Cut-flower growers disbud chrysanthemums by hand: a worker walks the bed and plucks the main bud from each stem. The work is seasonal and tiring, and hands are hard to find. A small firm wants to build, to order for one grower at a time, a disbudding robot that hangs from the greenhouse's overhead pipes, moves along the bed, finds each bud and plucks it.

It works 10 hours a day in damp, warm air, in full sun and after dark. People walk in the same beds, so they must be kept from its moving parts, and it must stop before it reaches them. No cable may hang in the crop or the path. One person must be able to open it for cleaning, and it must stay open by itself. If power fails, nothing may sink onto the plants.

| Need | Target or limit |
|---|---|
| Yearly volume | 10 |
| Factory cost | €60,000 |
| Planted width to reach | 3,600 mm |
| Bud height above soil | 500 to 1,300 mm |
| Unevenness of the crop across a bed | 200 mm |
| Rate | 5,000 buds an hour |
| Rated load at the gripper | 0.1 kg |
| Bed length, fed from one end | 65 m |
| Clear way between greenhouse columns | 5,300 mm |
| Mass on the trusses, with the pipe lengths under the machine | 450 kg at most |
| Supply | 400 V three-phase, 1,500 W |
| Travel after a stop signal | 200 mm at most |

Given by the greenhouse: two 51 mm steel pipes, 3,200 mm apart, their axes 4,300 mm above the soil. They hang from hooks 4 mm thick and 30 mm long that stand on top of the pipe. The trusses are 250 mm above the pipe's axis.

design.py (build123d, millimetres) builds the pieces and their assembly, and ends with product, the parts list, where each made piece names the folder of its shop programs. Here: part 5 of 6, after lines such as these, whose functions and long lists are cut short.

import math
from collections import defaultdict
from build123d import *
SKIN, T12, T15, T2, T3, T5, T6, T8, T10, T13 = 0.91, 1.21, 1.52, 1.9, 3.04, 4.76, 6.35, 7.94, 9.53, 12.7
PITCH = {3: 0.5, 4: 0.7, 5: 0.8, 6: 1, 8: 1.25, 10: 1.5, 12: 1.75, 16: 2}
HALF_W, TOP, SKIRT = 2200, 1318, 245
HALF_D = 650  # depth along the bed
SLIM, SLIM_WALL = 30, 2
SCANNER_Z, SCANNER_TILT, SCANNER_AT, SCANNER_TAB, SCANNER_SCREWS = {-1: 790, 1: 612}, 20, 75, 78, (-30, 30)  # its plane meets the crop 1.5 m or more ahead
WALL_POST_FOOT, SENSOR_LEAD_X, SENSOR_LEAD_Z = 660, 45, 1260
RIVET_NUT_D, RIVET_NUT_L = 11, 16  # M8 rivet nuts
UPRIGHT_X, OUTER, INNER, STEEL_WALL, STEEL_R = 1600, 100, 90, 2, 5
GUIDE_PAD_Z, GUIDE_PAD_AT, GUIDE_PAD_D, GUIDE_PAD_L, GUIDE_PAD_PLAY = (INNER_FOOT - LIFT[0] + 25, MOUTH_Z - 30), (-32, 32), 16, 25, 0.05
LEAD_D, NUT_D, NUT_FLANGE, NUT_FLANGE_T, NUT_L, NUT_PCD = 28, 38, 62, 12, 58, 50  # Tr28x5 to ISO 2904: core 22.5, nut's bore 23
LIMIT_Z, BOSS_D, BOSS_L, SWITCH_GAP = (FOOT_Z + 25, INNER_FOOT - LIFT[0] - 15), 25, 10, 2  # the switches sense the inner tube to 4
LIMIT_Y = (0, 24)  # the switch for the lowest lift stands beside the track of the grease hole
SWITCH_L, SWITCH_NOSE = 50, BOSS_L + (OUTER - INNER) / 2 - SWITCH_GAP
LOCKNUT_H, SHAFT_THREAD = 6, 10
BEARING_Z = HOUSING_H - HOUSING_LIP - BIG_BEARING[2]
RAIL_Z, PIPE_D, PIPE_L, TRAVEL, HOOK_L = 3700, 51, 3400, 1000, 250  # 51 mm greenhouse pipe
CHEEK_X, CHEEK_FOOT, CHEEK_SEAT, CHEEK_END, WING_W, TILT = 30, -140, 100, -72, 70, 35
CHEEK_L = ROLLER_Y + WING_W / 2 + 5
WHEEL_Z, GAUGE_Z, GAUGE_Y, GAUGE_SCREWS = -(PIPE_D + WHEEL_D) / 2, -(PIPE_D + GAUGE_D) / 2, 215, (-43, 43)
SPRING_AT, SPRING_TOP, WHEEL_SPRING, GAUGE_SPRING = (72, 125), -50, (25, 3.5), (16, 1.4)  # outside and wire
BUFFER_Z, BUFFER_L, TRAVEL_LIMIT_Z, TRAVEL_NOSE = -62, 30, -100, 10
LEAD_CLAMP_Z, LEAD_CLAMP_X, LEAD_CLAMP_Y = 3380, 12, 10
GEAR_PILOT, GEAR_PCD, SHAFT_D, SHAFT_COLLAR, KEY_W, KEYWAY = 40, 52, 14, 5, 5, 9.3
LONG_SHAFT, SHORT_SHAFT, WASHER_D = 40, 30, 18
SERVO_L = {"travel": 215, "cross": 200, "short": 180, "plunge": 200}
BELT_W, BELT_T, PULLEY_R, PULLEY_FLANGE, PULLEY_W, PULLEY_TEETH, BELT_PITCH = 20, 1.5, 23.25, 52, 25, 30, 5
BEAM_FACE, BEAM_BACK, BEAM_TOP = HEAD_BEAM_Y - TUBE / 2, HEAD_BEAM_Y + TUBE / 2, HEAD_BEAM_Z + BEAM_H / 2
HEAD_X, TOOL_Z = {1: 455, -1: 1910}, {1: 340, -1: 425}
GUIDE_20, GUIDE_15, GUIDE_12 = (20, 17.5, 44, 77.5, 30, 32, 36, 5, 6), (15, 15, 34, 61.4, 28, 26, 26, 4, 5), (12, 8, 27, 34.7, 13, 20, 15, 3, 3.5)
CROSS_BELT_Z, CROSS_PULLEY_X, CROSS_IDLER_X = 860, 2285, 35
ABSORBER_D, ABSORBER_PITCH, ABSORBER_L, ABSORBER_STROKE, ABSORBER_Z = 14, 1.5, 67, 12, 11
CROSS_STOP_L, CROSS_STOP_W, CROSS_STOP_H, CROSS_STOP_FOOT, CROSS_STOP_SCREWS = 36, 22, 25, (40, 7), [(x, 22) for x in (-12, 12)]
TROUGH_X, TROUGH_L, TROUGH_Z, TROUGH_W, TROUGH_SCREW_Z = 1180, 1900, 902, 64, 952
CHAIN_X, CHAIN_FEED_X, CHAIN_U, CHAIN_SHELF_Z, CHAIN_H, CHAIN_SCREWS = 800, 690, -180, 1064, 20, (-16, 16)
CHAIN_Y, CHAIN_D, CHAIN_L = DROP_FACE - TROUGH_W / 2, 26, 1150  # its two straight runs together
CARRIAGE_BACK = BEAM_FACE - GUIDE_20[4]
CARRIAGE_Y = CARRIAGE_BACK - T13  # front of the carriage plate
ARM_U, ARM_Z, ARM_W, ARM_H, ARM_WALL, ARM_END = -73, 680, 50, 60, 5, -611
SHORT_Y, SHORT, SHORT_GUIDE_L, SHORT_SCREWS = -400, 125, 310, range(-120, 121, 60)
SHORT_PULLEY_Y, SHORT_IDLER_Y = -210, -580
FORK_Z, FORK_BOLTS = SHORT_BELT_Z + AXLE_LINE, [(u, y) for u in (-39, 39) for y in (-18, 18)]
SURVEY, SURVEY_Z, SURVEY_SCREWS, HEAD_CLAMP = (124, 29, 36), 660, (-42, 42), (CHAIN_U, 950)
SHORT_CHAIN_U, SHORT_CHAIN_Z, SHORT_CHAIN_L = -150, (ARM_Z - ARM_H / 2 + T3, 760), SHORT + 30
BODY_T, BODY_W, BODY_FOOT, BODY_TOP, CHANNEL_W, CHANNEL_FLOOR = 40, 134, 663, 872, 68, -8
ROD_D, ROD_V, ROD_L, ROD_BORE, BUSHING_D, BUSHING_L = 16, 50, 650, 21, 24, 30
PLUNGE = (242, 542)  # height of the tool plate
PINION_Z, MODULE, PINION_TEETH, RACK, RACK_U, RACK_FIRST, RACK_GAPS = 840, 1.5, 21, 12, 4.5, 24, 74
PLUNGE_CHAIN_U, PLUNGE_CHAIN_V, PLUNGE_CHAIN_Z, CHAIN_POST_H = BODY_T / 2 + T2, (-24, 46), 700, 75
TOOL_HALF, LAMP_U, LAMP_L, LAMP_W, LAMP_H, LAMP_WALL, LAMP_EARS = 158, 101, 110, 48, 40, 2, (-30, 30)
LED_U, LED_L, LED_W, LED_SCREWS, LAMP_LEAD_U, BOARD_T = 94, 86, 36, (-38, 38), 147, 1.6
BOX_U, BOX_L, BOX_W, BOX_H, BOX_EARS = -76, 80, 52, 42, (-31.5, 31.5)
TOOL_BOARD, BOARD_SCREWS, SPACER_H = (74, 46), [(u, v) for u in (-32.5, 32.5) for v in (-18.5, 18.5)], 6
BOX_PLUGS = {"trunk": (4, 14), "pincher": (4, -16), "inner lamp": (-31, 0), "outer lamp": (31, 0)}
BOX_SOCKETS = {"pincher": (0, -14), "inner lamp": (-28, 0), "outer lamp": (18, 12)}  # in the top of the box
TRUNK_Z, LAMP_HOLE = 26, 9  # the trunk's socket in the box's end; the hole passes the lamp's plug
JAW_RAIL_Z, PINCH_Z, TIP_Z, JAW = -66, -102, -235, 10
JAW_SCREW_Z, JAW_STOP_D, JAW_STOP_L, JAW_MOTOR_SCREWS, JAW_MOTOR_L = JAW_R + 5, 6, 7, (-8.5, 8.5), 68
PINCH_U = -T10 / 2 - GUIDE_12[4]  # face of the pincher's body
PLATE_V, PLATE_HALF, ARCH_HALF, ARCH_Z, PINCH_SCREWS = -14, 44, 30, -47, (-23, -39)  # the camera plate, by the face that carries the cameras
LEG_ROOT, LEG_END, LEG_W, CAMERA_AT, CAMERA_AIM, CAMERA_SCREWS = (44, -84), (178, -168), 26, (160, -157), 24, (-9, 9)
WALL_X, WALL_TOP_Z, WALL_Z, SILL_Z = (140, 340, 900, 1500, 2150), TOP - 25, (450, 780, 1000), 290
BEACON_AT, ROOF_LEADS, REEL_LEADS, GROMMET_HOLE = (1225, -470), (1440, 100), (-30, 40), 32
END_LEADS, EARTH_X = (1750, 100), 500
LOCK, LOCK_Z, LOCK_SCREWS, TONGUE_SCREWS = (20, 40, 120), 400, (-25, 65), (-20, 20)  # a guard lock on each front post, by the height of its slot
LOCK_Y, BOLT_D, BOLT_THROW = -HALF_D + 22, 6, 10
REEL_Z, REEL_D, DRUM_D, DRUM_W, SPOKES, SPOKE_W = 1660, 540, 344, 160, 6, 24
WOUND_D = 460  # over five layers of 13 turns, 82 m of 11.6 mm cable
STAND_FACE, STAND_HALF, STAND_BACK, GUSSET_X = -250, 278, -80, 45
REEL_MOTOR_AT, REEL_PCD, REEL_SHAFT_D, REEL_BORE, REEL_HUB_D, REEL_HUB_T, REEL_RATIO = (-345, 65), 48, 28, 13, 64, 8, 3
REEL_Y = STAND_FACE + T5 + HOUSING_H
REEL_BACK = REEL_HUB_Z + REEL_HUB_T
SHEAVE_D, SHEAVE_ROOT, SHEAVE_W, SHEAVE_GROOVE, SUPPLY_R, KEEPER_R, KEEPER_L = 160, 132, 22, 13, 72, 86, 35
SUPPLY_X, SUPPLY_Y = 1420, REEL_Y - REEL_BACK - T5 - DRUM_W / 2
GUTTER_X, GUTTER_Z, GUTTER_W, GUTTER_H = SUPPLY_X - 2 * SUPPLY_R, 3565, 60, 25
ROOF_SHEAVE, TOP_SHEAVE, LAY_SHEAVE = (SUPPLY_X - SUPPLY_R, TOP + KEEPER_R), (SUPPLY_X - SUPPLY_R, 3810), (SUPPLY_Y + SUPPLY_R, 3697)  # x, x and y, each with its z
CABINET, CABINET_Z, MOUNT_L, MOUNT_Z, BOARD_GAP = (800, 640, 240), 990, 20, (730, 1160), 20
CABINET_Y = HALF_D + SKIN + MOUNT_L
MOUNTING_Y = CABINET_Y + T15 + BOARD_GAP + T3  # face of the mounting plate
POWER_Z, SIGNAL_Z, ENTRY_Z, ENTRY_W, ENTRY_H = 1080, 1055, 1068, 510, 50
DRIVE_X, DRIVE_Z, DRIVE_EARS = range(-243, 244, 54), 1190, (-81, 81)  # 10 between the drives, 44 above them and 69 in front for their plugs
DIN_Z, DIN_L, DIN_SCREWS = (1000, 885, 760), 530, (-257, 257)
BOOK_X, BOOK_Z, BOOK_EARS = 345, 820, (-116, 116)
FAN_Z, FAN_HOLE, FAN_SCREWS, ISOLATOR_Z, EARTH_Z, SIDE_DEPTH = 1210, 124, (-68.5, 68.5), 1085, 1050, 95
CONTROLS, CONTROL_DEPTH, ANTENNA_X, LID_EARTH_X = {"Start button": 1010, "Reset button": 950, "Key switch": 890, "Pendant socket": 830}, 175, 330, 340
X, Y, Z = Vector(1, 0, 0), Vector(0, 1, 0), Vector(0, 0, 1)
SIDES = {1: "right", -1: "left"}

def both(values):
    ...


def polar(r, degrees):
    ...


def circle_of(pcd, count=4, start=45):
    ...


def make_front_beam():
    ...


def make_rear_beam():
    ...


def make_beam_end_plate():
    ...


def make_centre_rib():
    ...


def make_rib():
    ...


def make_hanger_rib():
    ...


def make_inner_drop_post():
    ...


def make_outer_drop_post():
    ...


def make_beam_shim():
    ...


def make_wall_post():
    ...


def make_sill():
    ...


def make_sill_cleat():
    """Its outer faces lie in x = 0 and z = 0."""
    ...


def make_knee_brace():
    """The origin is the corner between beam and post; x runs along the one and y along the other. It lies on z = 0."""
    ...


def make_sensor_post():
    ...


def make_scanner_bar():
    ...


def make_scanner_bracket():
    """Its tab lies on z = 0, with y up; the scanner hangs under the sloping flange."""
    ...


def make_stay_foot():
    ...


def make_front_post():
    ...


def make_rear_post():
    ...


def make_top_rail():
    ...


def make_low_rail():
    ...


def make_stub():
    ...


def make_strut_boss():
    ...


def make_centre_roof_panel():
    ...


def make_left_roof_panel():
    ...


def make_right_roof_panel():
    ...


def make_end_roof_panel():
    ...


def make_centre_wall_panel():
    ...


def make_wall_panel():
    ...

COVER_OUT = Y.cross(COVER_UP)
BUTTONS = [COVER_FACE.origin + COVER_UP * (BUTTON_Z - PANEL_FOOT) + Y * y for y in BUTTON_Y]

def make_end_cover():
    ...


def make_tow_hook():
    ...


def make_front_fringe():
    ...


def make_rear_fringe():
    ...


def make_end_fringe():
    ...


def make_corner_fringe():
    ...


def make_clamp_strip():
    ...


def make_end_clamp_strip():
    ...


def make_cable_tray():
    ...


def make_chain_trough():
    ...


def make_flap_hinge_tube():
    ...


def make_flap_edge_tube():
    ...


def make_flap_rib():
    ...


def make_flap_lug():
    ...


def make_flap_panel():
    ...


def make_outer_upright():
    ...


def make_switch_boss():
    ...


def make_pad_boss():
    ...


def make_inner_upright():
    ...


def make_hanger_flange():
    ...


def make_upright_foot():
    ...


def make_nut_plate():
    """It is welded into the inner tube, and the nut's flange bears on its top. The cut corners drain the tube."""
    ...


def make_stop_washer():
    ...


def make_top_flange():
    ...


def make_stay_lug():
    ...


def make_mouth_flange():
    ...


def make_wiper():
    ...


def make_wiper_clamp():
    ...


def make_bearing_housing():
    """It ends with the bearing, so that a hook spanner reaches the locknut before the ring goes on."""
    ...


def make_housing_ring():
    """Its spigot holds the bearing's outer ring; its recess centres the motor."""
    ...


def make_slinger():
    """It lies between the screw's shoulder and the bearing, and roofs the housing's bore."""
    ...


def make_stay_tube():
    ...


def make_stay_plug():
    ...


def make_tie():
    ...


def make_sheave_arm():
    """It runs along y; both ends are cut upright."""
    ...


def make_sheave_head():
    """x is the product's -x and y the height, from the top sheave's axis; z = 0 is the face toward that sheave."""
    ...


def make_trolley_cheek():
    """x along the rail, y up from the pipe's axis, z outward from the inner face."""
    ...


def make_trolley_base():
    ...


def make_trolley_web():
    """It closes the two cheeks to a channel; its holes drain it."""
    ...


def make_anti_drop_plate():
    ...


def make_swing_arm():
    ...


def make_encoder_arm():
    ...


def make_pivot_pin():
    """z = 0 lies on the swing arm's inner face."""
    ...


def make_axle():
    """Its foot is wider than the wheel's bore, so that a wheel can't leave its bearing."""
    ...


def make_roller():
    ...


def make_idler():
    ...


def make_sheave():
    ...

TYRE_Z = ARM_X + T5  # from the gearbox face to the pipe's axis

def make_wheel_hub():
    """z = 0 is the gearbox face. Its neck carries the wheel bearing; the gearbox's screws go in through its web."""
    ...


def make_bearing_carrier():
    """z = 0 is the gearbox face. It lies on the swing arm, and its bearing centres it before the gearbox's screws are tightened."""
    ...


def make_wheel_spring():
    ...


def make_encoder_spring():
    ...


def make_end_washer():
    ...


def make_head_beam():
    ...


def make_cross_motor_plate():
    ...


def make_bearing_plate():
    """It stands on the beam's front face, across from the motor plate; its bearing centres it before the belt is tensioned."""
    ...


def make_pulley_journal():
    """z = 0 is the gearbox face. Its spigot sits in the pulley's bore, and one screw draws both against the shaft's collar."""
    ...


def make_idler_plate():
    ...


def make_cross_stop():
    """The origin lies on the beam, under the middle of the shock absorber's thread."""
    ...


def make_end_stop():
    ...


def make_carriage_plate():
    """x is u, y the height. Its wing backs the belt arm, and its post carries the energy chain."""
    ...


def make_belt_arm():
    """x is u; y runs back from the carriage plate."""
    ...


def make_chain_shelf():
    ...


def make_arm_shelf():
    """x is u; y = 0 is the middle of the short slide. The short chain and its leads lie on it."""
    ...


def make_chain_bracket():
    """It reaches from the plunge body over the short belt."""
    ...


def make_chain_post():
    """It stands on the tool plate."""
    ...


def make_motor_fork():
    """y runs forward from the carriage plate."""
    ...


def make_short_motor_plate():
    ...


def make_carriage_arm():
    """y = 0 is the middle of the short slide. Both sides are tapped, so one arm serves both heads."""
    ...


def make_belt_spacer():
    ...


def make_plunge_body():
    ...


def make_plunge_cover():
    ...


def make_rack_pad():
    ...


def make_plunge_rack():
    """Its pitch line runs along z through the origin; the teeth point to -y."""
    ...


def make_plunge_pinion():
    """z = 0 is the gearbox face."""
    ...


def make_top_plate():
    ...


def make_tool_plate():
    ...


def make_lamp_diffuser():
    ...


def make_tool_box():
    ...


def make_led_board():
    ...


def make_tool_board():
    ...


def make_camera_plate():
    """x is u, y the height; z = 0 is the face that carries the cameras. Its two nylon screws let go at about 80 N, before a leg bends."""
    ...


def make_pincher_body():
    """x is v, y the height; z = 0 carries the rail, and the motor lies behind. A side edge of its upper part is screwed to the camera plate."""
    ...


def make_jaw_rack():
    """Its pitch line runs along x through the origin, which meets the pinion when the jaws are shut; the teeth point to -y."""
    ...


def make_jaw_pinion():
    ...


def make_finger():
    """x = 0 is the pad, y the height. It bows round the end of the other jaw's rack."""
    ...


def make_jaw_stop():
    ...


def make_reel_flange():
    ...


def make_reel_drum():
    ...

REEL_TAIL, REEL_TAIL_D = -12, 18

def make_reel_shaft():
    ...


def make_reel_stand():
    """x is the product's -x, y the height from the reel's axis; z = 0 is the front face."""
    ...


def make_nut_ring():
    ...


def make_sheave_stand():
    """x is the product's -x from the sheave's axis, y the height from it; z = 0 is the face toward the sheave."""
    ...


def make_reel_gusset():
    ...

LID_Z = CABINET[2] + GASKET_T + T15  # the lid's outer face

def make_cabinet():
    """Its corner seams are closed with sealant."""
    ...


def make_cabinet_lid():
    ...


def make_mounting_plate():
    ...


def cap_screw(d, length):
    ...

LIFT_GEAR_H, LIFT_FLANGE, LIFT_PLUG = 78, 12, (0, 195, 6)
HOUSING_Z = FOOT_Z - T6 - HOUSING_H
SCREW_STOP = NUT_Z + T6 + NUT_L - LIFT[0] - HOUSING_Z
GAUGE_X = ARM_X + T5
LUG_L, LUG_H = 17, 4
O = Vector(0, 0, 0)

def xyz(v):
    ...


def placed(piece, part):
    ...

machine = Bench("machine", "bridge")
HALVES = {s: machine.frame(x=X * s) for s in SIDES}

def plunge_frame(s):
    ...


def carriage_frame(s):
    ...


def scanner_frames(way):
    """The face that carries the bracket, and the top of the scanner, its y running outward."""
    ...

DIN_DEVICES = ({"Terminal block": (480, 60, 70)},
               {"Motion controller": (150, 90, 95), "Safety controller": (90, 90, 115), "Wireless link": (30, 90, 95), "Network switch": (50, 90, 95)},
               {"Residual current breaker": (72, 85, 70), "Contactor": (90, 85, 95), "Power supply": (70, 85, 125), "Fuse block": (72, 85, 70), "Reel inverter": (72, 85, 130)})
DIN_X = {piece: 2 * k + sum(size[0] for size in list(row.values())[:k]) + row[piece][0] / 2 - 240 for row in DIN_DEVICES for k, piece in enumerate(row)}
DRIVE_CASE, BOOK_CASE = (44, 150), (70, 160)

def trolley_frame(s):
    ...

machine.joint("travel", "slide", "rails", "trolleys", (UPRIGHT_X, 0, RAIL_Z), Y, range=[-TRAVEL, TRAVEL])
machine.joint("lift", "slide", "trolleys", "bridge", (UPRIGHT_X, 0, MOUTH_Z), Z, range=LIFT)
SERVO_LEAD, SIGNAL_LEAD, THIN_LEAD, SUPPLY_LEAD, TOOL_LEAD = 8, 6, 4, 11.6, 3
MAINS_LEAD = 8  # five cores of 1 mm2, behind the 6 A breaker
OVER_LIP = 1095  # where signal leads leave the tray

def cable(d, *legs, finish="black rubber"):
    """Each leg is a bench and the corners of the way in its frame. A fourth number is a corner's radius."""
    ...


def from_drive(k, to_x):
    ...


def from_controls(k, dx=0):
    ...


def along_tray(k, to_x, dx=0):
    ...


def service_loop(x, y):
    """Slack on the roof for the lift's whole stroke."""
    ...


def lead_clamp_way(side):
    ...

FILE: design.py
def wire_head(s):
    half, carriage, slide = HALVES[s], carriage_frame(s), plunge_frame(s)
    runner, tool = carriage.frame(Y * SHORT_Y, body=slide.body), slide.frame(Z * TOOL_Z[s], body=f"{SIDES[s]} tool")
    hose = lambda *legs: cable(CHAIN_D, *legs, finish="black plastic")

    # The ways through the three chains; a lead lies so far to the side of the middle, and so far inside it.
    low, high = TROUGH_Z + T12 + CHAIN_H, CHAIN_SHELF_Z + CHAIN_H
    r = (high - low) / 2
    bend = (CHAIN_X + HEAD_X[s] + CHAIN_U + CHAIN_L) / 2 + r
    loop = lambda dy, dz: [(bend - dz, CHAIN_Y + dy, z, r - dz) for z in (low + dz, high - dz)]
    hose((half, (CHAIN_X, CHAIN_Y, low), *loop(0, 0)), (carriage, (CHAIN_U, CHAIN_Y, high)))

    def short_chain(du, dz):
        u, (under, over) = SHORT_CHAIN_U + du, (z + CHAIN_H for z in SHORT_CHAIN_Z)
        radius = (over - under) / 2 - dz
        y = SHORT_CHAIN_L / 2 + radius
        return (carriage, (u, SHORT_Y + y, under + dz, radius)), (runner, (u, y, over - dz, radius))

    def plunge_chain(du):
        radius = (PLUNGE_CHAIN_V[1] - PLUNGE_CHAIN_V[0]) / 2
        z = PLUNGE_CHAIN_Z + 20 + radius + (TOOL_Z[s] - PLUNGE[0]) / 2
        return (slide, *[(PLUNGE_CHAIN_U + CHAIN_H + du, v, z, radius) for v in PLUNGE_CHAIN_V])

    shelf, bracket, post = SHORT_CHAIN_Z[0] + CHAIN_H, SHORT_CHAIN_Z[1] + CHAIN_H, PLUNGE_CHAIN_U + CHAIN_H
    hose((carriage, (SHORT_CHAIN_U, SHORT_Y, shelf)), *short_chain(0, 0), (runner, (SHORT_CHAIN_U, 0, bracket)))
    hose((slide, (post, PLUNGE_CHAIN_V[0], PLUNGE_CHAIN_Z)), plunge_chain(0), (tool, (post, PLUNGE_CHAIN_V[1], CHAIN_POST_H)))

    def through_chain(d, start, feed, dy, dz, out, carried, *further):
        x, (*_, (_, _, z)) = CHAIN_FEED_X + feed, start
        cable(d, (half, *start, (x, 300, z), (x, 100, low + dz), (x, CHAIN_Y + dy, low + dz), *loop(dy, dz)), (carriage, (out, CHAIN_Y + dy, high - dz), *carried), *further)

    def along_shelf(lane, du, dz):
        return (lane, SHORT_Y - 60, shelf + dz), (SHORT_CHAIN_U + du, SHORT_Y - 60, shelf + dz)

    def down_post(out, dz, side, lane):
        u, y = HEAD_CLAMP[0] + side * LEAD_CLAMP_X, CARRIAGE_Y - LEAD_CLAMP_Y
        return (out, y, high - dz), (u, y, HEAD_CLAMP[1] + 40), (u, y, HEAD_CLAMP[1] - 40), (lane, y, 800)

    def to_tool(du, dz, side):
        """From the short chain round the front of the plunge body, and through the plunge's chain."""
        v, z, front = PLUNGE_CHAIN_V[0], PLUNGE_CHAIN_Z - 45, -BODY_W / 2 - 5
        return (*short_chain(du, dz), (runner, (SHORT_CHAIN_U + du, front, bracket - dz), (post + 25 + side, front, bracket - dz)),
                (slide, (post + 45 + side, v, z + 50), (post + 45 + side, v, z), (post + side, v, z)), plunge_chain(side))

    top = FORK_Z + T5 + SERVO_L["short"] - 20
    through_chain(SERVO_LEAD, from_drive(1, CHAIN_FEED_X - 7), -7, -4.5, 4.5, -222, [(-222, SHORT_PULLEY_Y, high - 4.5), (-222, SHORT_PULLEY_Y, top), (ARM_U - 52, SHORT_PULLEY_Y, top)])
    plug = 20 - BODY_T / 2 - SERVO_L["plunge"]
    through_chain(SERVO_LEAD, from_drive(0, CHAIN_FEED_X - 21), -21, -4.5, -4.5, -232, [*down_post(-232, -4.5, -1, -216), (-216, CARRIAGE_Y - LEAD_CLAMP_Y, shelf), *along_shelf(-216, -4.5, 0)],
                  *short_chain(-4.5, 0), (runner, (SHORT_CHAIN_U - 4.5, -60, bracket), (plug, -60, 960), (plug, 0, 960), (plug, 0, PINION_Z + 52)))
    v = PLUNGE_CHAIN_V[1]
    through_chain(SIGNAL_LEAD, along_tray(4, CHAIN_FEED_X + 21), 21, 4.5, 4.5, -241, [*down_post(-241, 4.5, 1, -206), (-206, CARRIAGE_Y - LEAD_CLAMP_Y, shelf + 4), *along_shelf(-206, 4.5, 4)],
                  *to_tool(4.5, 4, -4), (tool, (post - 4, v, TRUNK_Z), (post - 4, 0, TRUNK_Z), (BOX_U + BOX_L / 2 + 10, 0, TRUNK_Z)))
    end, y = ARM_U - SURVEY[0] / 2, CARRIAGE_BACK + 5
    through_chain(SIGNAL_LEAD, along_tray(3, CHAIN_FEED_X + 7), 7, 4.5, -4.5, -249, [(-249, y, high + 4.5), (CHAIN_U, y, 980), (CHAIN_U, y, SURVEY_Z + 6), (end, y, SURVEY_Z + 6)])
    lens_v, (run, rise) = PLATE_V + 12, polar(1, CAMERA_AIM)
    back = lambda reach: (CAMERA_AT[0] + reach * run, lens_v, CAMERA_AT[1] + reach * rise)
    cable(SIGNAL_LEAD, (carriage, (end, y + 18, SURVEY_Z), (-198, y + 18, SURVEY_Z), *along_shelf(-198, 4.5, -4)), *to_tool(4.5, -4, 4),
          (tool, (post + 4, v, 16), (back(50)[0], v, 16), (*back(50)[:2], -60), back(50), back(15)))
    way = [(-CAMERA_AT[0], lens_v + 12, CAMERA_AT[1]), (-CAMERA_AT[0], 54, CAMERA_AT[1]), (-CAMERA_AT[0], 54, -25)]
    cable(THIN_LEAD, (tool, *way, *[(-u, v, z) for u, v, z in reversed(way)]))

    sockets, over, board = {name: (BOX_U + u, v) for name, (u, v) in BOX_SOCKETS.items()}, BOX_H + 24, SPACER_H + BOARD_T + 6
    for way, name in ((-1, "inner lamp"), (1, "outer lamp")):
        u = way * LAMP_LEAD_U
        cable(TOOL_LEAD, (tool, (*sockets[name], BOX_H + 10), (*sockets[name], over), (u, 0, over), (u, 0, -34), (u - way * 24, 0, -34), (u - way * 24, 0, -T6 - BOARD_T)))
    u, end = sockets["pincher"][0], PINCH_U - T8 - JAW_MOTOR_L
    cable(TOOL_LEAD, (tool, (*sockets["pincher"], BOX_H + 10), (*sockets["pincher"], over), (u, 44, over), (u, 44, PINCH_Z), (end + 10, 30, PINCH_Z), (end + 10, 12.5, PINCH_Z)))
    for name, (u, v) in BOX_PLUGS.items():
        start = [(BOX_U + BOX_L / 2 - LAMP_WALL - 6, 0, TRUNK_Z), (BOX_U + u, v, TRUNK_Z)] if name == "trunk" else [(*sockets[name], BOX_H - LAMP_WALL - 6)]
        cable(TOOL_LEAD, (tool, *start, (BOX_U + u, v, board)))


def wire_half(s):
    half, trolley = HALVES[s], HALVES[s].frame(body="trolleys")
    y = BEAM_BACK + T5 + SERVO_L["cross"] - 20
    cable(SERVO_LEAD, (half, *from_drive(4, CROSS_PULLEY_X), (CROSS_PULLEY_X, y, POWER_Z), (CROSS_PULLEY_X, y, CROSS_BELT_Z + 52)))
    cable(SERVO_LEAD, (half, *from_drive(3, UPRIGHT_X), (UPRIGHT_X, LIFT_PLUG[1], POWER_Z), (UPRIGHT_X, LIFT_PLUG[1], HOUSING_Z + LIFT_PLUG[2])))

    switch, aside, (x, y) = UPRIGHT_X + OUTER / 2 + BOSS_L + SWITCH_L - SWITCH_NOSE, -s * LIMIT_Y[1], END_LEADS
    cable(THIN_LEAD, (half, *along_tray(5, switch + 30, 2.2), (switch + 30, 0, OVER_LIP), (switch + 30, 0, LIMIT_Z[0]), (switch, 0, LIMIT_Z[0])))
    cable(THIN_LEAD, (half, *along_tray(5, x, -2.2), (x, y - 8, OVER_LIP), (x, y - 8, 1400), (switch + 30, aside, 1600), (switch + 30, aside, LIMIT_Z[1]), (switch, aside, LIMIT_Z[1])))
    plug = (UPRIGHT_X - TYRE_Z - SERVO_L["travel"] + 20, 52, RAIL_Z + WHEEL_Z)
    x, y = ROOF_LEADS if s > 0 else END_LEADS
    cable(SERVO_LEAD, (half, *from_drive(2, x - 6), (x - 6, y, POWER_Z), *service_loop(x - 6, y)), (trolley, *lead_clamp_way(-1), (plug[0], 135, 3480), (plug[0], 135, plug[2]), plug))
    end, out, z = UPRIGHT_X + GAUGE_X + 50, UPRIGHT_X + GAUGE_X + 85, RAIL_Z + GAUGE_Z
    cable(SIGNAL_LEAD, (half, *along_tray(7, x + 6), (x + 6, y, OVER_LIP), *service_loop(x + 6, y)),
          (trolley, *lead_clamp_way(1), (out, INNER / 2 + LEAD_CLAMP_Y, 3470), (out, -s * GAUGE_Y, 3470), (out, -s * GAUGE_Y, z), (end, -s * GAUGE_Y, z)))
    cheek, foot = -CHEEK_X - T5 - 3, CHEEK_FOOT + 5
    for way, run in ((1, []), (-1, [(cheek, -CHEEK_SEAT, foot), (cheek, CHEEK_SEAT + 60, foot)])):
        start = [(0, way * y, TRAVEL_LIMIT_Z) for y in (CHEEK_L + TRAVEL_NOSE - SWITCH_L, CHEEK_L - 75)] + [(cheek, way * (CHEEK_L - 110), TRAVEL_LIMIT_Z)]
        cable(THIN_LEAD, (trolley_frame(s), *start, *run, (-GAUGE_X - 35, GAUGE_Y + way * 8, -120), (-GAUGE_X - 35, GAUGE_Y + way * 8, GAUGE_Z - 28)))
    deep, side = ([at - COVER_OUT * depth for at in BUTTONS] for depth in (35, 22))
    way = along_tray(6, deep[1].X)
    cable(SIGNAL_LEAD, (half, *way, (*way[-1][:2], deep[1].Z), deep[1] - Y * 17))
    cable(SIGNAL_LEAD, (half, side[1] - Y * 17, (side[1].X, 300, side[1].Z), (side[1].X - 23, 300, 1275), (side[0].X - 23, -300, 1275), (side[0].X, -300, side[0].Z), side[0] + Y * 17))
    x, y, top = HALF_W - 4, LOCK_Y - 12, LOCK_Z + (sum(LOCK_SCREWS) + LOCK[2]) / 2
    cable(THIN_LEAD, (half, deep[0] + Y * 17, (deep[0].X, -565, deep[0].Z), (x, -565, deep[0].Z), (x, y, deep[0].Z), (x, y, top)))
    wire_head(s)


def wire_roof():
    left, top, rails = HALVES[-1], machine.frame(body="trolleys"), machine.frame(body="rails")
    gap, (gx, gy) = HALF_D + MOUNT_L / 2 - 3, REEL_LEADS
    rear, front = (scanner_frames(way)[1].point((-way * SENSOR_LEAD_X, -50, -24)) for way in SIDES)
    cable(THIN_LEAD, (left, *from_controls(0), (15, gap, SIGNAL_Z), (15, gap, 900), (SENSOR_LEAD_X, gap, 800)), (machine, (rear.X, gap, rear.Z + 5), rear + Y * 8))
    x, y = SENSOR_LEAD_X, SLIM / 2 - HALF_D
    cable(THIN_LEAD, (left, *from_controls(1), (x, 400, SIGNAL_Z), (x, 200, SENSOR_LEAD_Z), (x, y, SENSOR_LEAD_Z), (x, y, front.Z - 4)), (machine, front))
    x, y = REEL_MOTOR_AT[0] + 32, STAND_FACE + T5 + 72
    cable(SIGNAL_LEAD, (left, *from_controls(2), (75, 300, SIGNAL_Z)), (machine, (gx - 7, gy, SIGNAL_Z), (gx - 7, gy, 1420), (x, y + 60, 1500), (x, y + 60, 1800), (x, y, 1800)))
    x, y = BEACON_AT
    cable(THIN_LEAD, (machine, *along_tray(1, x), (x, 300, OVER_LIP), (x, 300, TOP - 20), (x, y + 20, TOP - 20)))

    spool, middle = machine.along((0, REEL_Y, REEL_Z), -Y, X, body="reel"), REEL_BACK + T5 + DRUM_W / 2
    x, y, low = SUPPLY_X, SUPPLY_Y, ROOF_SHEAVE[1] - SUPPLY_R
    floor, lay, crest = GUTTER_Z + 7, LAY_SHEAVE[1] - SUPPLY_R, TOP_SHEAVE[1] + SUPPLY_R
    cable(SUPPLY_LEAD, (rails, (GUTTER_X, PIPE_L / 2, floor), (GUTTER_X, PIPE_L / 2 - 200, floor, 500)),
          (top, (GUTTER_X, y + 3 * SUPPLY_R, lay, 500), (GUTTER_X, y, lay, SUPPLY_R), (GUTTER_X, y, crest, SUPPLY_R), (x, y, crest, SUPPLY_R)), (machine, (x, y, low, SUPPLY_R), (x - 200, y, low, 200), (0, y, REEL_Z - WOUND_D / 2)))
    cable(SUPPLY_LEAD, (spool, (-DRUM_D / 2, 0, middle), (0, 0, middle), (0, 0, REEL_TAIL - 2)))
    inside, isolator = MOUNTING_Y + 165, Vector(CABINET[0] / 2 - T15 - 42, CABINET_Y + SIDE_DEPTH, ISOLATOR_Z)
    cable(SUPPLY_LEAD, (machine, (0, REEL_Y + 75, REEL_Z), (0, gy, REEL_Z), (0, gy, 1500), (gx + 5, gy, 1420), (gx + 5, gy, SIGNAL_Z), (15, 300, SIGNAL_Z), (15, inside, SIGNAL_Z), (290, inside, SIGNAL_Z),
                        (290, isolator.Y, ISOLATOR_Z), isolator))


def wire_cabinet():
    board = machine.frame(Y * MOUNTING_Y, -X, Z, Y)
    strip, controls, power = DIN_Z
    book, foot, head, depth = BOOK_X - BOOK_CASE[0] / 2, power - 42.5, power + 42.5, CABINET_Y + SIDE_DEPTH - MOUNTING_Y
    breaker, contactor, supply, fuses, inverter = (DIN_X[piece] for piece in DIN_DEVICES[2])
    lead = lambda d, *points, **more: cable(d, (board, *points), **more)

    # Mains
    front, under = DRIVE_CASE[1], DRIVE_Z + DRIVE_EARS[0] + 7
    lead(MAINS_LEAD, (-375, ISOLATOR_Z - 20, depth), (-375, 1030, depth), (-300, 1030, depth), (-300, head + 32, depth), (breaker, head + 32, 50), (breaker, head, 50))
    lead(MAINS_LEAD, (breaker, foot, 50), (breaker, foot - 32, 50), (-278, foot - 32, 50), (-278, power, 50), (-book, power, 50))
    lead(MAINS_LEAD, (-book, BOOK_Z, 60), (-250, BOOK_Z, 60), (-200, BOOK_Z, 126), (contactor, BOOK_Z, 126), (contactor, power, 126), (contactor, power, 95))
    lead(SIGNAL_LEAD, (-book, power + 20, 75), (-285, power + 20, 75), (-285, foot - 25, 75), (supply, foot - 25, 75), (supply, foot, 75))
    lead(SIGNAL_LEAD, (contactor + 25, foot, 30), (contactor + 25, foot - 25, 30), (inverter, foot - 25, 30), (inverter, foot, 30))
    lead(MAINS_LEAD, (contactor + 25, power, 95), (contactor + 25, power, 190), (contactor + 25, 1080, 190), (DRIVE_X[3], 1080, 132), (DRIVE_X[3], under, 132))
    for d, z in ((MAINS_LEAD, -45), (SIGNAL_LEAD, 10), (THIN_LEAD, 50)):  # mains, bus and safe torque off each go on from drive to drive
        for a, b in zip(DRIVE_X, DRIVE_X[1:]):
            out = front + 4 * d
            lead(d, (a, DRIVE_Z + z + 2 * d, front), (a, DRIVE_Z + z + 2 * d, out), (b, DRIVE_Z + z - 2 * d, out), (b, DRIVE_Z + z - 2 * d, front))
    lead(SIGNAL_LEAD, (inverter, head, 40), (inverter, strip - 30, 40))

    # 24 V and signals
    lead(THIN_LEAD, (supply + 15, head, 40), (supply + 15, head + 18, 40), (fuses, head + 18, 40), (fuses, head, 40))
    lead(SIGNAL_LEAD, (fuses, power, 70), (fuses, power, 130), (fuses, strip, 130), (fuses, strip, 70))
    for piece in DIN_DEVICES[1]:
        lead(SERVO_LEAD, (DIN_X[piece], controls + 45, 40), (DIN_X[piece], strip - 30, 40))
    lead(THIN_LEAD, (-82, controls - 45, 80), (-82, head, 80))
    for piece, d, z in (("Motion controller", SIGNAL_LEAD, -2), ("Safety controller", THIN_LEAD, 42)):
        x = DIN_X[piece]
        lead(d, (x, controls, DIN_DEVICES[1][piece][2]), (x, controls, 205), (x, DRIVE_Z + z, 205), (DRIVE_X[0], DRIVE_Z + z, 205), (DRIVE_X[0], DRIVE_Z + z, front))
    for x, ends in ((contactor - 10, [(fuses - 20, power + 25, 140), (fuses - 20, power + 25, 70)]), (contactor - 30, [(contactor - 30, strip, 140), (contactor - 30, strip, 70)])):  # the tool boards' 24 V
        lead(THIN_LEAD, (x, power + 25, 95), (x, power + 25, 140), *ends)
    inner, panel = T15 + 42 - CABINET[0] / 2, CABINET_Y + CONTROL_DEPTH - MOUNTING_Y
    for k, z in enumerate(CONTROLS.values()):
        lead(THIN_LEAD, (inner, z, panel), (-276 + 6 * k, z, panel), (-276 + 6 * k, strip - 20 + 8 * k, 55), (-240, strip - 20 + 8 * k, 55))
    x = DIN_X["Wireless link"]
    lead(THIN_LEAD, (x, controls, 95), (x, controls, 200), (ANTENNA_X - 40, 1100, 200), (ANTENNA_X, 1200, panel), (ANTENNA_X, CABINET_Z + CABINET[1] / 2 - 12, panel))
    lead(THIN_LEAD, (240, strip - 15, 40), (BOOK_X, strip - 15, 40), (BOOK_X, BOOK_Z + BOOK_EARS[1] - 7, 40))
    lead(SIGNAL_LEAD, (book, controls, 60), (DIN_X["Network switch"] + 25, controls, 60))
    lead(THIN_LEAD, (-355, FAN_Z - 56, depth), (-290, FAN_Z - 56, depth), (-290, strip + 20, 40), (-240, strip + 20, 40))

    # Earth: terminal block to the studs of the cabinet and its lid, and past the rubber mounts to the frame
    wall, green = CABINET[0] / 2, "#7fb030 plastic"
    lead(THIN_LEAD, (240, strip + 10, 40), (300, strip + 10, 40), (wall - T15 - LUG_H, strip + 10, depth), (wall - T15 - LUG_H, EARTH_Z - LUG_L, depth), finish=green)
    lid = CABINET_Y + LID_Z - T15 - LUG_H - MOUNTING_Y
    lead(THIN_LEAD, (240, strip - 2, 55), (275, strip - 2, 55), (275, 720, 120), (LID_EARTH_X, 720, lid), (LID_EARTH_X, EARTH_Z - LUG_L, lid), finish=green)
    x, y = -wall - LUG_H, HALF_D + LUG_H
    cable(THIN_LEAD, (machine, (x, CABINET_Y + SIDE_DEPTH - LUG_L, EARTH_Z), (x, 690, EARTH_Z), (-EARTH_X, 675, 1100), (-EARTH_X, y, 1220), (-EARTH_X, y, WALL_TOP_Z - LUG_L)), finish=green)


for hand in SIDES:
    wire_half(hand)
wire_roof()
wire_cabinet()


# ---------------------------------------------------------------- parts list

ALU, SHEET, STEEL, S355, INOX, POM = "aluminium 6061-T6", "aluminium 5052-H32", "mild steel S235", "structural steel S355", "stainless steel 304", "acetal (POM)"
BARE, WHITE, BLACK, GREY, BUFF, ZINC = "aluminium", "#e6e6e8 paint", "#1d1d1f paint", "#aaa9a4 paint", "#a39a90 paint", "zinc steel"
ANODISED = "black anodised aluminium"
MADE = [
    (ALU, BARE, ["Front beam", "Rear beam", "Beam end plate", "Centre rib", "Rib", "Hanger rib", "Inner drop post", "Outer drop post", "Wall post", "Sill", "Sensor post", "Scanner bar", "Stay foot",
                 "Flap hinge tube", "Flap edge tube", "Flap rib", "Flap lug", "Clamp strip", "Bearing housing", "Housing ring", "Slinger", "Tie", "Idler", "Wheel hub", "Head beam",
                 "Cross motor plate", "Idler plate", "End stop", "Short motor plate", "Belt spacer", "Top plate", "Tool plate", "Mounting plate", "Sheave arm", "Nut ring"]),
    (ALU, WHITE, ["Front post", "Rear post", "Top rail", "Low rail", "Stub", "Strut boss", "Stay tube", "Stay plug"]),
    (ALU, BLACK, ["Tow hook", "Carriage plate", "Belt arm", "Chain shelf", "Motor fork", "Carriage arm", "Arm shelf"]),
    (ALU, ANODISED, ["Plunge body", "Plunge cover", "Pincher body"]),
    (SHEET, WHITE, ["Centre roof panel", "Left roof panel", "Right roof panel", "End roof panel", "End cover", "Flap panel", "Knee brace"]),
    (SHEET, BUFF, ["Centre wall panel", "Wall panel"]),
    (SHEET, GREY, ["Reel flange", "Reel drum", "Reel stand", "Reel gusset", "Sheave stand", "Cabinet", "Cabinet lid"]),
    (SHEET, BLACK, ["Chain trough"]),
    (SHEET, ANODISED, ["Camera plate", "Chain bracket", "Chain post"]),
    (SHEET, BARE, ["End clamp strip", "Cable tray", "Sill cleat", "Beam shim", "Scanner bracket", "Sheave head"]),
    (STEEL, ZINC, ["Outer upright", "Inner upright", "Hanger flange", "Upright foot", "Nut plate", "Top flange", "Stay lug", "Switch boss", "Pad boss", "Mouth flange",
                   "Trolley cheek", "Trolley base", "Trolley web", "Anti-drop plate"]),
    (S355, ZINC, ["Swing arm"]),
    (STEEL, ZINC, ["Encoder arm", "Pivot pin"]),
    (INOX, "stainless steel", ["Axle", "Wheel spring", "Encoder spring", "End washer", "Stop washer", "Plunge rack", "Finger", "Jaw stop", "Reel shaft"]),
    (POM, "black plastic", ["Wiper clamp", "Rack pad"]),
    ("rubber EPDM", "black rubber", ["Wiper"]),
    ("rubber EPDM", "#56555a rubber", ["Front fringe", "End fringe", "Corner fringe"]),
    ("rubber EPDM", "#77767e rubber", ["Rear fringe"]),
    (POM, "#e8e4d4 plastic", ["Roller", "Sheave"]),
    ("brass C360", "brass", ["Plunge pinion", "Jaw rack", "Jaw pinion"]),
    ("resin", "#f2f4ff plastic", ["Lamp diffuser"]),
    ("PA12", "black plastic", ["Tool box"]),
    ("FR4", "green plastic", ["LED board", "Tool board"]),
    (ALU, BARE, ["Cross stop", "Bearing carrier", "Bearing plate"]),
    (INOX, "stainless steel", ["Pulley journal"]),
]
SCREWS = {3: (6, 8, 12, 16), 4: (8, 12, 16, 20, 30, 45), 5: (12, 16, 18, 20, 25, 30, 50), 6: (16, 50, 60), 8: (10, 12, 16, 18, 20), 10: (120,), 12: (30, 35, 40)}


def thread(d, start, way, length, male=False, pitch=None):
    return {"male": male, "d": d, "pitch": pitch or PITCH[d], "from": xyz(Vector(start)), "to": xyz(Vector(start) + way * length)}


def bought(name, material, finish, grams, *threads):
    return {"bought": name, "material": material, "finish": finish, "grams": grams, **({"threads": threads} if threads else {})}


def gear_motor(piece, name, grams, shaft, finish=BLACK):
    return {piece: bought(name, "aluminium", finish, grams - 80, *[thread(5, (x, y, 0), -Z, 12) for x, y in circle_of(GEAR_PCD)]),
            piece + " shaft": bought(name, "steel", "steel", 80, thread(5, (0, 0, shaft), -Z, 13))}


def block_threads(guide):
    return [thread(guide[7], (x / 2, y / 2, guide[4]), -Z, guide[8]) for x in both(guide[6:7]) for y in both(guide[5:6])]


LIFT_SERVO = "geared servo motor 9.4 N m, 400 W, right-angle gearbox 8:1 with hollow shaft, absolute encoder, brake 10 N m"
LEAD_SCREW, JAW_MOTOR = "lead screw Tr28x5, ends machined, with greased bronze flange nut and safety nut", "gear motor 24 V 12 W 34:1 with encoder and suppression"
RAIL_20, RAIL_15, RAIL_12 = (f"profile rail guide size {size}, corrosion-proof" for size in (20, 15, 12))
GUARD_LOCK = "guard lock 24 V, coded, bistable, holds 2000 N, with hand release"
GAS_SPRING, HINGE, SLIP_RING = "gas spring 250 N, 400 stroke", "stainless butt hinge 64", "slip ring, 5 ways, 400 V 16 A, rotor tapped M18 x 1"
ENCODER, BEARING_3201, BEARING_3204 = "absolute encoder 24 V, 58 across, with long shaft 10", "double-row ball bearing 3201-2RS", "double-row angular ball bearing 3204-2RS"
BEARING_6805, BEARING_6901 = (f"deep groove ball bearing {size}-2RS" for size in (6805, 6901))
BARREL, SOCKET = thread(22, O, -Z, 14, True, 1), thread(22, O, Z, 16, pitch=1)
BOUGHT = {
    **{f"Screw M{d}x{length}": {"bought": f"ISO4762 M{d}x{length}"} for d, lengths in SCREWS.items() for length in lengths},
    "Panel screw": {"bought": "TAPPING 4.8x16"},
    "Device screw": {"bought": "TAPPING 4.8x13"},
    "Locknut M5": {"bought": "ISO7040 M5"},
    "Rivet nut": bought("blind rivet nut M8, knurled, flush head", "stainless steel", "stainless steel", 5, thread(8, O, -Z, RIVET_NUT_L)),
    "Earth lug": bought("ring lug 5, for 6 mm2, with toothed washer", "copper", "zinc steel", 2),
    "Frame earth lug": bought("tinned ring lug 8, for 6 mm2, with bimetal and toothed washer", "copper", "zinc steel", 4),
    "Guide screw": bought("acetal set screw M16 x 25, slotted, flat end, DIN 551", "acetal (POM)", "#e8e4d4 plastic", 6, thread(GUIDE_PAD_D, O, Z, GUIDE_PAD_L, True)),
    "Thin nut M16": {"bought": "ISO4035 M16"},
    "Locknut M6": {"bought": "ISO7040 M6"},
    "Keeper sleeve": bought("spacer sleeve 10 x 6.4 x 35", "aluminium", BARE, 4),
    "Locknut M8": {"bought": "ISO7040 M8"},
    "Locknut M12": {"bought": "ISO7040 M12"},
    "Socket nut M8": {"bought": "ISO4035 M8x1"},
    "Socket nut M12": {"bought": "ISO4035 M12x1"},

    "Nut M10": {"bought": "ISO4032 M10"},
    "Thin nut M12": {"bought": "ISO4035 M12"},
    "Shear screw": bought("nylon cap screw M4 x 12", "PA6", "white plastic", 0.3, thread(4, O, -Z, 12, True)),
    "Shoulder screw": bought("shoulder screw 10 x 16, M8", "steel", "steel", 25, thread(8, O, -Z, 16, True)),
    "Locknut KM4": bought("bearing locknut KM4, self-locking", "steel", "steel", 19, thread(20, O, Z, LOCKNUT_H, pitch=1)),
    "Board spacer": bought("hexagon spacer M3 x 6", "brass", "brass", 1, thread(3, O, -Z, 5, True), thread(3, Z * SPACER_H, -Z, 5)),
    "Plate spacer": bought("hexagon spacer M8 x 20, tapped through", "steel", ZINC, 16, thread(8, O, Z, BOARD_GAP)),
    "Bearing 3201 inner": bought(BEARING_3201, "steel", "steel", 20),
    "Bearing 3201 outer": bought(BEARING_3201, "steel", "steel", 38),
    "Bearing 3204 inner": bought(BEARING_3204, "steel", "steel", 55),
    "Bearing 3204 outer": bought(BEARING_3204, "steel", "steel", 105),
    "Bearing 6805 inner": bought(BEARING_6805, "steel", "steel", 8),
    "Bearing 6805 outer": bought(BEARING_6805, "steel", "steel", 14),
    "Bearing 6901 inner": bought(BEARING_6901, "steel", "steel", 4),
    "Bearing 6901 outer": bought(BEARING_6901, "steel", "steel", 7),
    "Pivot bush": bought("flanged plain bush 16 x 18 x 7", "bronze", "bronze", 4),
    "Ball bushing": bought("sealed linear ball bushing 16 x 24 x 30", "steel", "steel", 28),
    "Guide rod": bought("hardened shaft 16 h6 x 650, black chromed, ends tapped M6", "steel", "blackened steel", 1020, thread(6, O, Z, 15), thread(6, Z * ROD_L, -Z, 15)),
    "Clamp collar": bought("clamp collar 16 x 30 x 13", "aluminium", BLACK, 20),
    "Buffer ring": bought("polyurethane buffer ring 16 x 30 x 20, 70 Shore A", "rubber", "black rubber", 12),
    "Bumper": bought("rubber buffer 15 x 14, M5", "rubber", "black rubber", 6, thread(5, O, -Z, 6, True)),
    "Travel buffer": bought("rubber buffer 40 x 30, M8", "rubber", "black rubber", 60, thread(8, O, -Z, 6, True)),
    "Head damper": bought("elastomer damper 28 x 26, M6, 25 J", "rubber", "black rubber", 15, thread(6, O, -Z, 6, True)),
    "Short damper": bought("elastomer damper 17 x 16, M4, 6 J", "rubber", "black rubber", 4, thread(4, O, -Z, 6, True)),
    "Shock absorber": bought("hydraulic shock absorber M14 x 1.5, stroke 12, 30 J, with lock nut", "stainless steel", "stainless steel", 55,
                             thread(ABSORBER_D, O, -Z, CROSS_STOP_L, True, ABSORBER_PITCH)),
    "Rubber mount": bought("tear-proof rubber mount 30 x 20, M8 stud and nut", "rubber", "black rubber", 45, thread(8, O, Z, 10), thread(8, Z * MOUNT_L, Z, 12, True)),
    "Cross rail": bought(RAIL_20, "steel", "steel", 9200),
    "Cross block": bought(RAIL_20, "steel", "steel", 300, *block_threads(GUIDE_20)),
    "Short rail": bought(RAIL_15, "steel", "steel", 450),
    "Short block": bought(RAIL_15, "steel", "steel", 180, *block_threads(GUIDE_15)),
    "Jaw rail": bought(RAIL_12, "stainless steel", "stainless steel", 62),
    "Jaw block": bought(RAIL_12, "stainless steel", "stainless steel", 34, *block_threads(GUIDE_12)),
    "Pulley": bought("timing pulley AT5, 30 teeth, bore 14 with keyway", "aluminium", BARE, 110),
    "Reel pulley": bought("timing pulley AT5, 90 teeth, bored and tapped", "aluminium", BARE, 950, *[thread(5, (x, y, PULLEY_W / 2), -Z, PULLEY_W) for x, y in circle_of(REEL_PCD, SPOKES, 90)]),
    "Cross belt": bought("toothed belt AT5, 20 wide, 4650 long", "rubber", "black rubber", 310),
    "Short belt": bought("toothed belt AT5, 20 wide, 890 long", "rubber", "black rubber", 60),
    "Reel belt": bought("toothed belt AT5, 20 wide, 1015 long", "rubber", "black rubber", 70),
    "Belt clamp": bought("clamp plate for AT5 belt", "aluminium", BARE, 30),
    **gear_motor("Travel servo", "geared servo motor 18 N m, 400 W, planetary gearbox 40:1, absolute encoder, brake 44 N m", 2900, LONG_SHAFT),
    **gear_motor("Cross servo", "geared servo motor 6 N m, 400 W, planetary gearbox 5:1, absolute encoder, brake 6.5 N m", 2600, SHORT_SHAFT),
    **gear_motor("Short servo", "geared servo motor 1.8 N m, 200 W, planetary gearbox 3:1, absolute encoder, brake 1.9 N m", 2100, LONG_SHAFT),
    **gear_motor("Plunge servo", "geared servo motor 3.5 N m, 400 W, planetary gearbox 3:1, absolute encoder, brake 3.9 N m", 2600, SHORT_SHAFT),
    **gear_motor("Reel motor", "worm gear motor 90 W 20:1, 4 N m, with slip clutch and encoder", 3200, LONG_SHAFT, "#1c2740 paint"),
    "Lift servo": bought(LIFT_SERVO, "aluminium", BLACK, 3200),
    "Lift servo shaft": bought(LIFT_SERVO, "steel", "steel", 200),
    "Lead screw": bought(LEAD_SCREW, "steel", "steel", 4400, thread(20, Z * BEARING_Z, -Z, SHAFT_THREAD, True, 1), thread(5, Z * -LIFT_GEAR_H, Z, 13), thread(12, Z * SCREW_STOP, -Z, 28)),
    "Lead nut": bought(LEAD_SCREW, "bronze", "bronze", 540, *[thread(6, (x, y, 0), Z, NUT_FLANGE_T) for x, y in circle_of(NUT_PCD)]),
    "Jaw motor": bought(JAW_MOTOR, "steel", BLACK, 95, *[thread(3, (x, 0, 0), -Z, 6) for x in JAW_MOTOR_SCREWS]),
    "Jaw motor shaft": bought(JAW_MOTOR, "steel", "steel", 5),
    "Tyre": bought("press-on polyurethane tyre 100 x 80 x 24", "rubber", "#8a5a22 rubber", 150),
    "Wheel encoder": bought(ENCODER, "aluminium", BLACK, 300),
    "Wheel encoder shaft": bought(ENCODER, "stainless steel", "stainless steel", 35),
    "Measuring wheel": bought("rubber-tyred measuring wheel, 200 mm round, with clamp hub 10", "aluminium", BARE, 70),
    "Lift limit switch": bought("inductive limit switch M12, 24 V", "brass", "chrome", 25, thread(12, O, -Z, SWITCH_NOSE, True, 1)),
    "Travel limit switch": bought("photoelectric limit switch M12, range 300 mm, 24 V", "brass", "chrome", 25, thread(12, O, -Z, TRAVEL_NOSE, True, 1)),
    "Pipe rail": bought("greenhouse pipe rail 51 x 2.25 with hooks", "steel", WHITE, 10000),
    "Cable gutter": bought("greenhouse cable gutter 60 x 25 x 0.75 with hangers and anchor clamp", "steel", ZINC, 2700),
    "Rail stop": bought("clamp-on end stop for 51 pipe", "aluminium", BARE, 250, thread(8, (0, -36, 19), Y, 10)),
    "Rod end": bought("rod end M12, male", "steel", ZINC, 90, thread(12, Z * 62, -Z, 40, True)),
    "Stay sleeve": bought("heat-shrink sleeve 40 x 230", "rubber", "black rubber", 60),
    "Gas spring": bought(GAS_SPRING, "steel", BLACK, 600),
    "Gas spring rod": bought(GAS_SPRING, "steel", "blackened steel", 450),
    "Locking gas spring": bought(GAS_SPRING + ", with locking sleeve", "steel", BLACK, 600),
    "Locking gas spring rod": bought(GAS_SPRING + ", with locking sleeve", "steel", "blackened steel", 910),
    "Hinge frame leaf": bought(HINGE, "stainless steel", "stainless steel", 80),
    "Hinge flap leaf": bought(HINGE, "stainless steel", "stainless steel", 60),
    "Grommet": bought("rubber grommet 32", "rubber", "black rubber", 3),
    "Beam grommet": bought("rubber grommet 12", "rubber", "black rubber", 1),
    "Lamp grommet": bought("split rubber grommet 9", "rubber", "black rubber", 0.5),
    "Socket M8": bought("sealed panel socket M8 x 1, with 120 mm pigtail and JST PH plug", "brass", "chrome", 7, thread(8, O, Z, 12, True, 1)),
    "Socket M12": bought("sealed panel socket M12 x 1, 8 ways, with 120 mm pigtail and JST PH plug", "brass", "chrome", 15, thread(12, O, Z, 12, True, 1)),
    "Drum grommet": bought("rubber grommet 20", "rubber", "black rubber", 2),
    "Blind plug": bought("rubber blind grommet 20", "rubber", "black rubber", 2),
    "Lead clamp": bought("strain relief clamp for an 8 and a 6 mm lead", "PA6", "black plastic", 15),
    "Chain end": bought("end bracket of energy chain, size 26", "PA6", "black plastic", 25),
    "Camera": bought("colour camera 24 V 3 W, sealed, with lens", "aluminium", "#16203c paint", 60, *[thread(3, (x, 0, 0), Z, 6) for x in CAMERA_SCREWS]),
    "Survey camera": bought("stereo camera 24 V 5 W, sealed, with two network ports", "aluminium", BLACK, 150, *[thread(4, (x, 0, 0), Z, 9) for x in SURVEY_SCREWS]),
    "Scanner": bought("safety laser scanner 24 V 4 W, 3 m field, with range output", "aluminium", "black plastic", 670, *[thread(5, (0, y, 0), -Z, 10) for y in SCANNER_SCREWS]),
    "Guard lock": bought(GUARD_LOCK, "PA6", "dark grey plastic", 160),
    "Guard lock bolt": bought(GUARD_LOCK, "stainless steel", "stainless steel", 12),
    "Lock tongue": bought("coded tongue for the guard lock", "stainless steel", "stainless steel", 70),
    "Start button": bought("push button head, 22 mm", "ABS", "#2a9a48 plastic", 20, BARREL),
    "Reset button": bought("push button head with lamp, 22 mm", "ABS", "#2a56b8 plastic", 20, BARREL),
    "Key switch": bought("key switch head for run and service, 22 mm", "ABS", "black plastic", 45, BARREL),
    "Pendant socket": bought("socket for an enabling pendant, with cap, 22 mm", "ABS", "black plastic", 30, BARREL),
    "Antenna": bought("puck antenna 2.4 GHz, M12 x 1 stud", "ABS", "black plastic", 50, thread(12, O, -Z, 12, True, 1)),
    "Stop button": bought("emergency stop button head, 22 mm", "ABS", "#c0281e plastic", 35, BARREL),
    "Signal lamp": bought("LED signal lamp 24 V 2 W, 22 mm mount", "PC", "#35d060 plastic", 70, BARREL),
    "Contact block": bought("sealed contact block for 22 mm devices", "PA6", "dark grey plastic", 40, SOCKET),
    "Isolator handle": bought("lockable isolator handle, 22 mm", "ABS", "#c0281e plastic", 60, BARREL),
    "Isolator": bought("isolator, 4 poles, 400 V 25 A", "PA6", "dark grey plastic", 110, SOCKET),
    "Slip ring": bought(SLIP_RING, "aluminium", BLACK, 550),
    "Slip ring rotor": bought(SLIP_RING, "aluminium", BARE, 100, thread(REEL_TAIL_D, -Z, -Z, 13, pitch=1)),
    "Wound cable": bought("PUR reeling cable 5G1.5, 11.6 across, 80 m", "rubber", "#8f8e88 rubber", 15800),
    "Entry plate": bought("cable entry plate with strain relief, 26 ways", "PA6", "dark grey plastic", 130),
    "Servo drive": bought("servo drive 230 V 400 W, 8.5 A peak, with safe torque off and brake output", "ABS", "dark grey plastic", 800),
    "Vision computer": bought("vision computer 24 V 90 W", "aluminium", BLACK, 2400),
    "Mains filter": bought("mains filter 3 x 400 V 16 A", "aluminium", BARE, 1100),
    "DIN rail": bought("DIN rail 35 x 7.5", "steel", ZINC, 170),
    "Power supply": bought("power supply 24 V 20 A", "aluminium", BARE, 1000),
    "Motion controller": bought("motion controller 24 V 15 W with inputs and outputs", "ABS", "light grey plastic", 500),
    "Safety controller": bought("safety controller 24 V 5 W", "ABS", "yellow plastic", 350),
    "Network switch": bought("camera network switch 24 V 5 W", "aluminium", BLACK, 300),
    "Wireless link": bought("wireless link 24 V 3 W", "ABS", "light grey plastic", 150),
    "Reel inverter": bought("inverter 230 V 200 W", "ABS", "dark grey plastic", 600),
    "Residual current breaker": bought("residual current breaker with overload, 4 poles C 6 A 30 mA", "ABS", "light grey plastic", 400),
    "Contactor": bought("pair of safety contactors, 4 poles, 400 V 18 A, coil 24 V", "ABS", "light grey plastic", 700),
    "Fuse block": bought("electronic fuse block 24 V, 8 ways", "ABS", "light grey plastic", 200),
    "Terminal block": bought("terminal block with earth terminals, 90 two-tier ways", "PA6", "light grey plastic", 900),
    "Filter fan": bought("filter fan 24 V 6 W, 55 m3/h", "ABS", "light grey plastic", 500),
    "Air outlet": bought("outlet filter", "ABS", "light grey plastic", 180),
    "Lid gasket": bought("foam gasket 12 x 6", "foam", "black rubber", 30),
}
PIECES = {name: {"folder": name.lower().replace(" ", "_").replace("-", "_"), "material": material, "finish": finish} for material, finish, names in MADE for name in names} | BOUGHT
PIECES["Pad boss"]["threads"] = [thread(GUIDE_PAD_D, O, Z, BOSS_L)]
PIECES["Trolley base"]["threads"] = [thread(10, (x, SPRING_AT[1], -T8 / 2), Z, T8) for x in both(SPRING_AT[:1])]


if __name__ == "__main__":
    assembly = Compound(children=[
        *placed("Front beam", make_front_beam()),  # Front beam
        *placed("Rear beam", make_rear_beam()),  # Rear beam
        *placed("Beam end plate", make_beam_end_plate()),  # Beam end plate
        *placed("Centre rib", make_centre_rib()),  # Centre rib
        *placed("Rib", make_rib()),  # Rib
        *placed("Hanger rib", make_hanger_rib()),  # Hanger rib
        *placed("Inner drop post", make_inner_drop_post()),  # Inner drop post
        *placed("Outer drop post", make_outer_drop_post()),  # Outer drop post
        *placed("Wall post", make_wall_post()),  # Wall post
        *placed("Sill", make_sill()),  # Sill
        *placed("Sensor post", make_sensor_post()),  # Sensor post
        *placed("Scanner bar", make_scanner_bar()),  # Scanner bar
        *placed("Stay foot", make_stay_foot()),  # Stay foot
        *placed("Flap hinge tube", make_flap_hinge_tube()),  # Flap hinge tube
        *placed("Flap edge tube", make_flap_edge_tube()),  # Flap edge tube
        *placed("Flap rib", make_flap_rib()),  # Flap rib
        *placed("Flap lug", make_flap_lug()),  # Flap lug
        *placed("Clamp strip", make_clamp_strip()),  # Clamp strip
        *placed("Bearing housing", make_bearing_housing()),  # Bearing housing
        *placed("Housing ring", make_housing_ring()),  # Housing ring
        *placed("Slinger", make_slinger()),  # Slinger
        *placed("Tie", make_tie()),  # Tie
        *placed("Idler", make_idler()),  # Idler
        *placed("Wheel hub", make_wheel_hub()),  # Wheel hub
        *placed("Bearing carrier", make_bearing_carrier()),  # Bearing carrier
        *placed("Head beam", make_head_beam()),  # Head beam
        *placed("Cross motor plate", make_cross_motor_plate()),  # Cross motor plate
        *placed("Bearing plate", make_bearing_plate()),  # Bearing plate
        *placed("Pulley journal", make_pulley_journal()),  # Pulley journal
        *placed("Idler plate", make_idler_plate()),  # Idler plate
        *placed("End stop", make_end_stop()),  # End stop
        *placed("Cross stop", make_cross_stop()),  # Cross stop
        *placed("Short motor plate", make_short_motor_plate()),  # Short motor plate
        *placed("Belt spacer", make_belt_spacer()),  # Belt spacer
        *placed("Top plate", make_top_plate()),  # Top plate
        *placed("Tool plate", make_tool_plate()),  # Tool plate
        *placed("Mounting plate", make_mounting_plate()),  # Mounting plate
        *placed("Sheave arm", make_sheave_arm()),  # Sheave arm
        *placed("Nut ring", make_nut_ring()),  # Nut ring
        *placed("Front post", make_front_post()),  # Front post
        *placed("Rear post", make_rear_post()),  # Rear post
        *placed("Top rail", make_top_rail()),  # Top rail
        *placed("Low rail", make_low_rail()),  # Low rail
        *placed("Stub", make_stub()),  # Stub
        *placed("Strut boss", make_strut_boss()),  # Strut boss
        *placed("Stay tube", make_stay_tube()),  # Stay tube
        *placed("Stay plug", make_stay_plug()),  # Stay plug
        *placed("Tow hook", make_tow_hook()),  # Tow hook
        *placed("Carriage plate", make_carriage_plate()),  # Carriage plate
        *placed("Belt arm", make_belt_arm()),  # Belt arm
        *placed("Chain shelf", make_chain_shelf()),  # Chain shelf
        *placed("Motor fork", make_motor_fork()),  # Motor fork
        *placed("Carriage arm", make_carriage_arm()),  # Carriage arm
        *placed("Arm shelf", make_arm_shelf()),  # Arm shelf
        *placed("Plunge body", make_plunge_body()),  # Plunge body
        *placed("Plunge cover", make_plunge_cover()),  # Plunge cover
        *placed("Centre roof panel", make_centre_roof_panel()),  # Centre roof panel
        *placed("Left roof panel", make_left_roof_panel()),  # Left roof panel
        *placed("Right roof panel", make_right_roof_panel()),  # Right roof panel
        *placed("End roof panel", make_end_roof_panel()),  # End roof panel
        *placed("End cover", make_end_cover()),  # End cover
        *placed("Flap panel", make_flap_panel()),  # Flap panel
        *placed("Centre wall panel", make_centre_wall_panel()),  # Centre wall panel
        *placed("Wall panel", make_wall_panel()),  # Wall panel
        *placed("Reel flange", make_reel_flange()),  # Reel flange
        *placed("Reel drum", make_reel_drum()),  # Reel drum
        *placed("Reel stand", make_reel_stand()),  # Reel stand
        *placed("Reel gusset", make_reel_gusset()),  # Reel gusset
        *placed("Sheave stand", make_sheave_stand()),  # Sheave stand
        *placed("Cabinet", make_cabinet()),  # Cabinet
        *placed("Cabinet lid", make_cabinet_lid()),  # Cabinet lid
        *placed("Chain trough", make_chain_trough()),  # Chain trough
        *placed("Camera plate", make_camera_plate()),  # Camera plate
        *placed("Chain bracket", make_chain_bracket()),  # Chain bracket
        *placed("Chain post", make_chain_post()),  # Chain post
        *placed("End clamp strip", make_end_clamp_strip()),  # End clamp strip
        *placed("Cable tray", make_cable_tray()),  # Cable tray
        *placed("Sill cleat", make_sill_cleat()),  # Sill cleat
        *placed("Knee brace", make_knee_brace()),  # Knee brace
        *placed("Beam shim", make_beam_shim()),  # Beam shim
        *placed("Scanner bracket", make_scanner_bracket()),  # Scanner bracket
        *placed("Sheave head", make_sheave_head()),  # Sheave head
        *placed("Outer upright", make_outer_upright()),  # Outer upright
        *placed("Inner upright", make_inner_upright()),  # Inner upright
        *placed("Hanger flange", make_hanger_flange()),  # Hanger flange
        *placed("Upright foot", make_upright_foot()),  # Upright foot
        *placed("Nut plate", make_nut_plate()),  # Nut plate
        *placed("Top flange", make_top_flange()),  # Top flange
        *placed("Stay lug", make_stay_lug()),  # Stay lug
        *placed("Switch boss", make_switch_boss()),  # Switch boss
        *placed("Pad boss", make_pad_boss()),  # Pad boss
        *placed("Mouth flange", make_mouth_flange()),  # Mouth flange
        *placed("Trolley cheek", make_trolley_cheek()),  # Trolley cheek
        *placed("Trolley base", make_trolley_base()),  # Trolley base
        *placed("Trolley web", make_trolley_web()),  # Trolley web
        *placed("Anti-drop plate", make_anti_drop_plate()),  # Anti-drop plate
        *placed("Swing arm", make_swing_arm()),  # Swing arm
        *placed("Encoder arm", make_encoder_arm()),  # Encoder arm
        *placed("Pivot pin", make_pivot_pin()),  # Pivot pin
        *placed("Axle", make_axle()),  # Axle
        *placed("Wheel spring", make_wheel_spring()),  # Wheel spring
        *placed("Encoder spring", make_encoder_spring()),  # Encoder spring
        *placed("End washer", make_end_washer()),  # End washer
        *placed("Stop washer", make_stop_washer()),  # Stop washer
        *placed("Plunge rack", make_plunge_rack()),  # Plunge rack
        *placed("Finger", make_finger()),  # Finger
        *placed("Jaw stop", make_jaw_stop()),  # Jaw stop
        *placed("Reel shaft", make_reel_shaft()),  # Reel shaft
        *placed("Rack pad", make_rack_pad()),  # Rack pad
        *placed("Wiper clamp", make_wiper_clamp()),  # Wiper clamp
        *placed("Wiper", make_wiper()),  # Wiper
        *placed("Pincher body", make_pincher_body()),  # Pincher body
        *placed("Front fringe", make_front_fringe()),  # Front fringe
        *placed("End fringe", make_end_fringe()),  # End fringe
        *placed("Corner fringe", make_corner_fringe()),  # Corner fringe
        *placed("Rear fringe", make_rear_fringe()),  # Rear fringe
        *placed("Roller", make_roller()),  # Roller
        *placed("Sheave", make_sheave()),  # Sheave
        *placed("Plunge pinion", make_plunge_pinion()),  # Plunge pinion
        *placed("Jaw rack", make_jaw_rack()),  # Jaw rack
        *placed("Jaw pinion", make_jaw_pinion()),  # Jaw pinion
        *placed("Lamp diffuser", make_lamp_diffuser()),  # Lamp diffuser
        *placed("Tool box", make_tool_box()),  # Tool box
        *placed("LED board", make_led_board()),  # LED board
        *placed("Tool board", make_tool_board()),  # Tool board
        *placed("Screw M3x6", cap_screw(3, 6)),  # Screw M3x6
        *placed("Screw M3x8", cap_screw(3, 8)),  # Screw M3x8
        *placed("Screw M3x12", cap_screw(3, 12)),  # Screw M3x12
        *placed("Screw M3x16", cap_screw(3, 16)),  # Screw M3x16
        *placed("Screw M4x8", cap_screw(4, 8)),  # Screw M4x8
        *placed("Screw M4x12", cap_screw(4, 12)),  # Screw M4x12
        *placed("Screw M4x16", cap_screw(4, 16)),  # Screw M4x16
        *placed("Screw M4x20", cap_screw(4, 20)),  # Screw M4x20
        *placed("Screw M4x30", cap_screw(4, 30)),  # Screw M4x30
        *placed("Screw M4x45", cap_screw(4, 45)),  # Screw M4x45
        *placed("Screw M5x12", cap_screw(5, 12)),  # Screw M5x12
        *placed("Screw M5x16", cap_screw(5, 16)),  # Screw M5x16
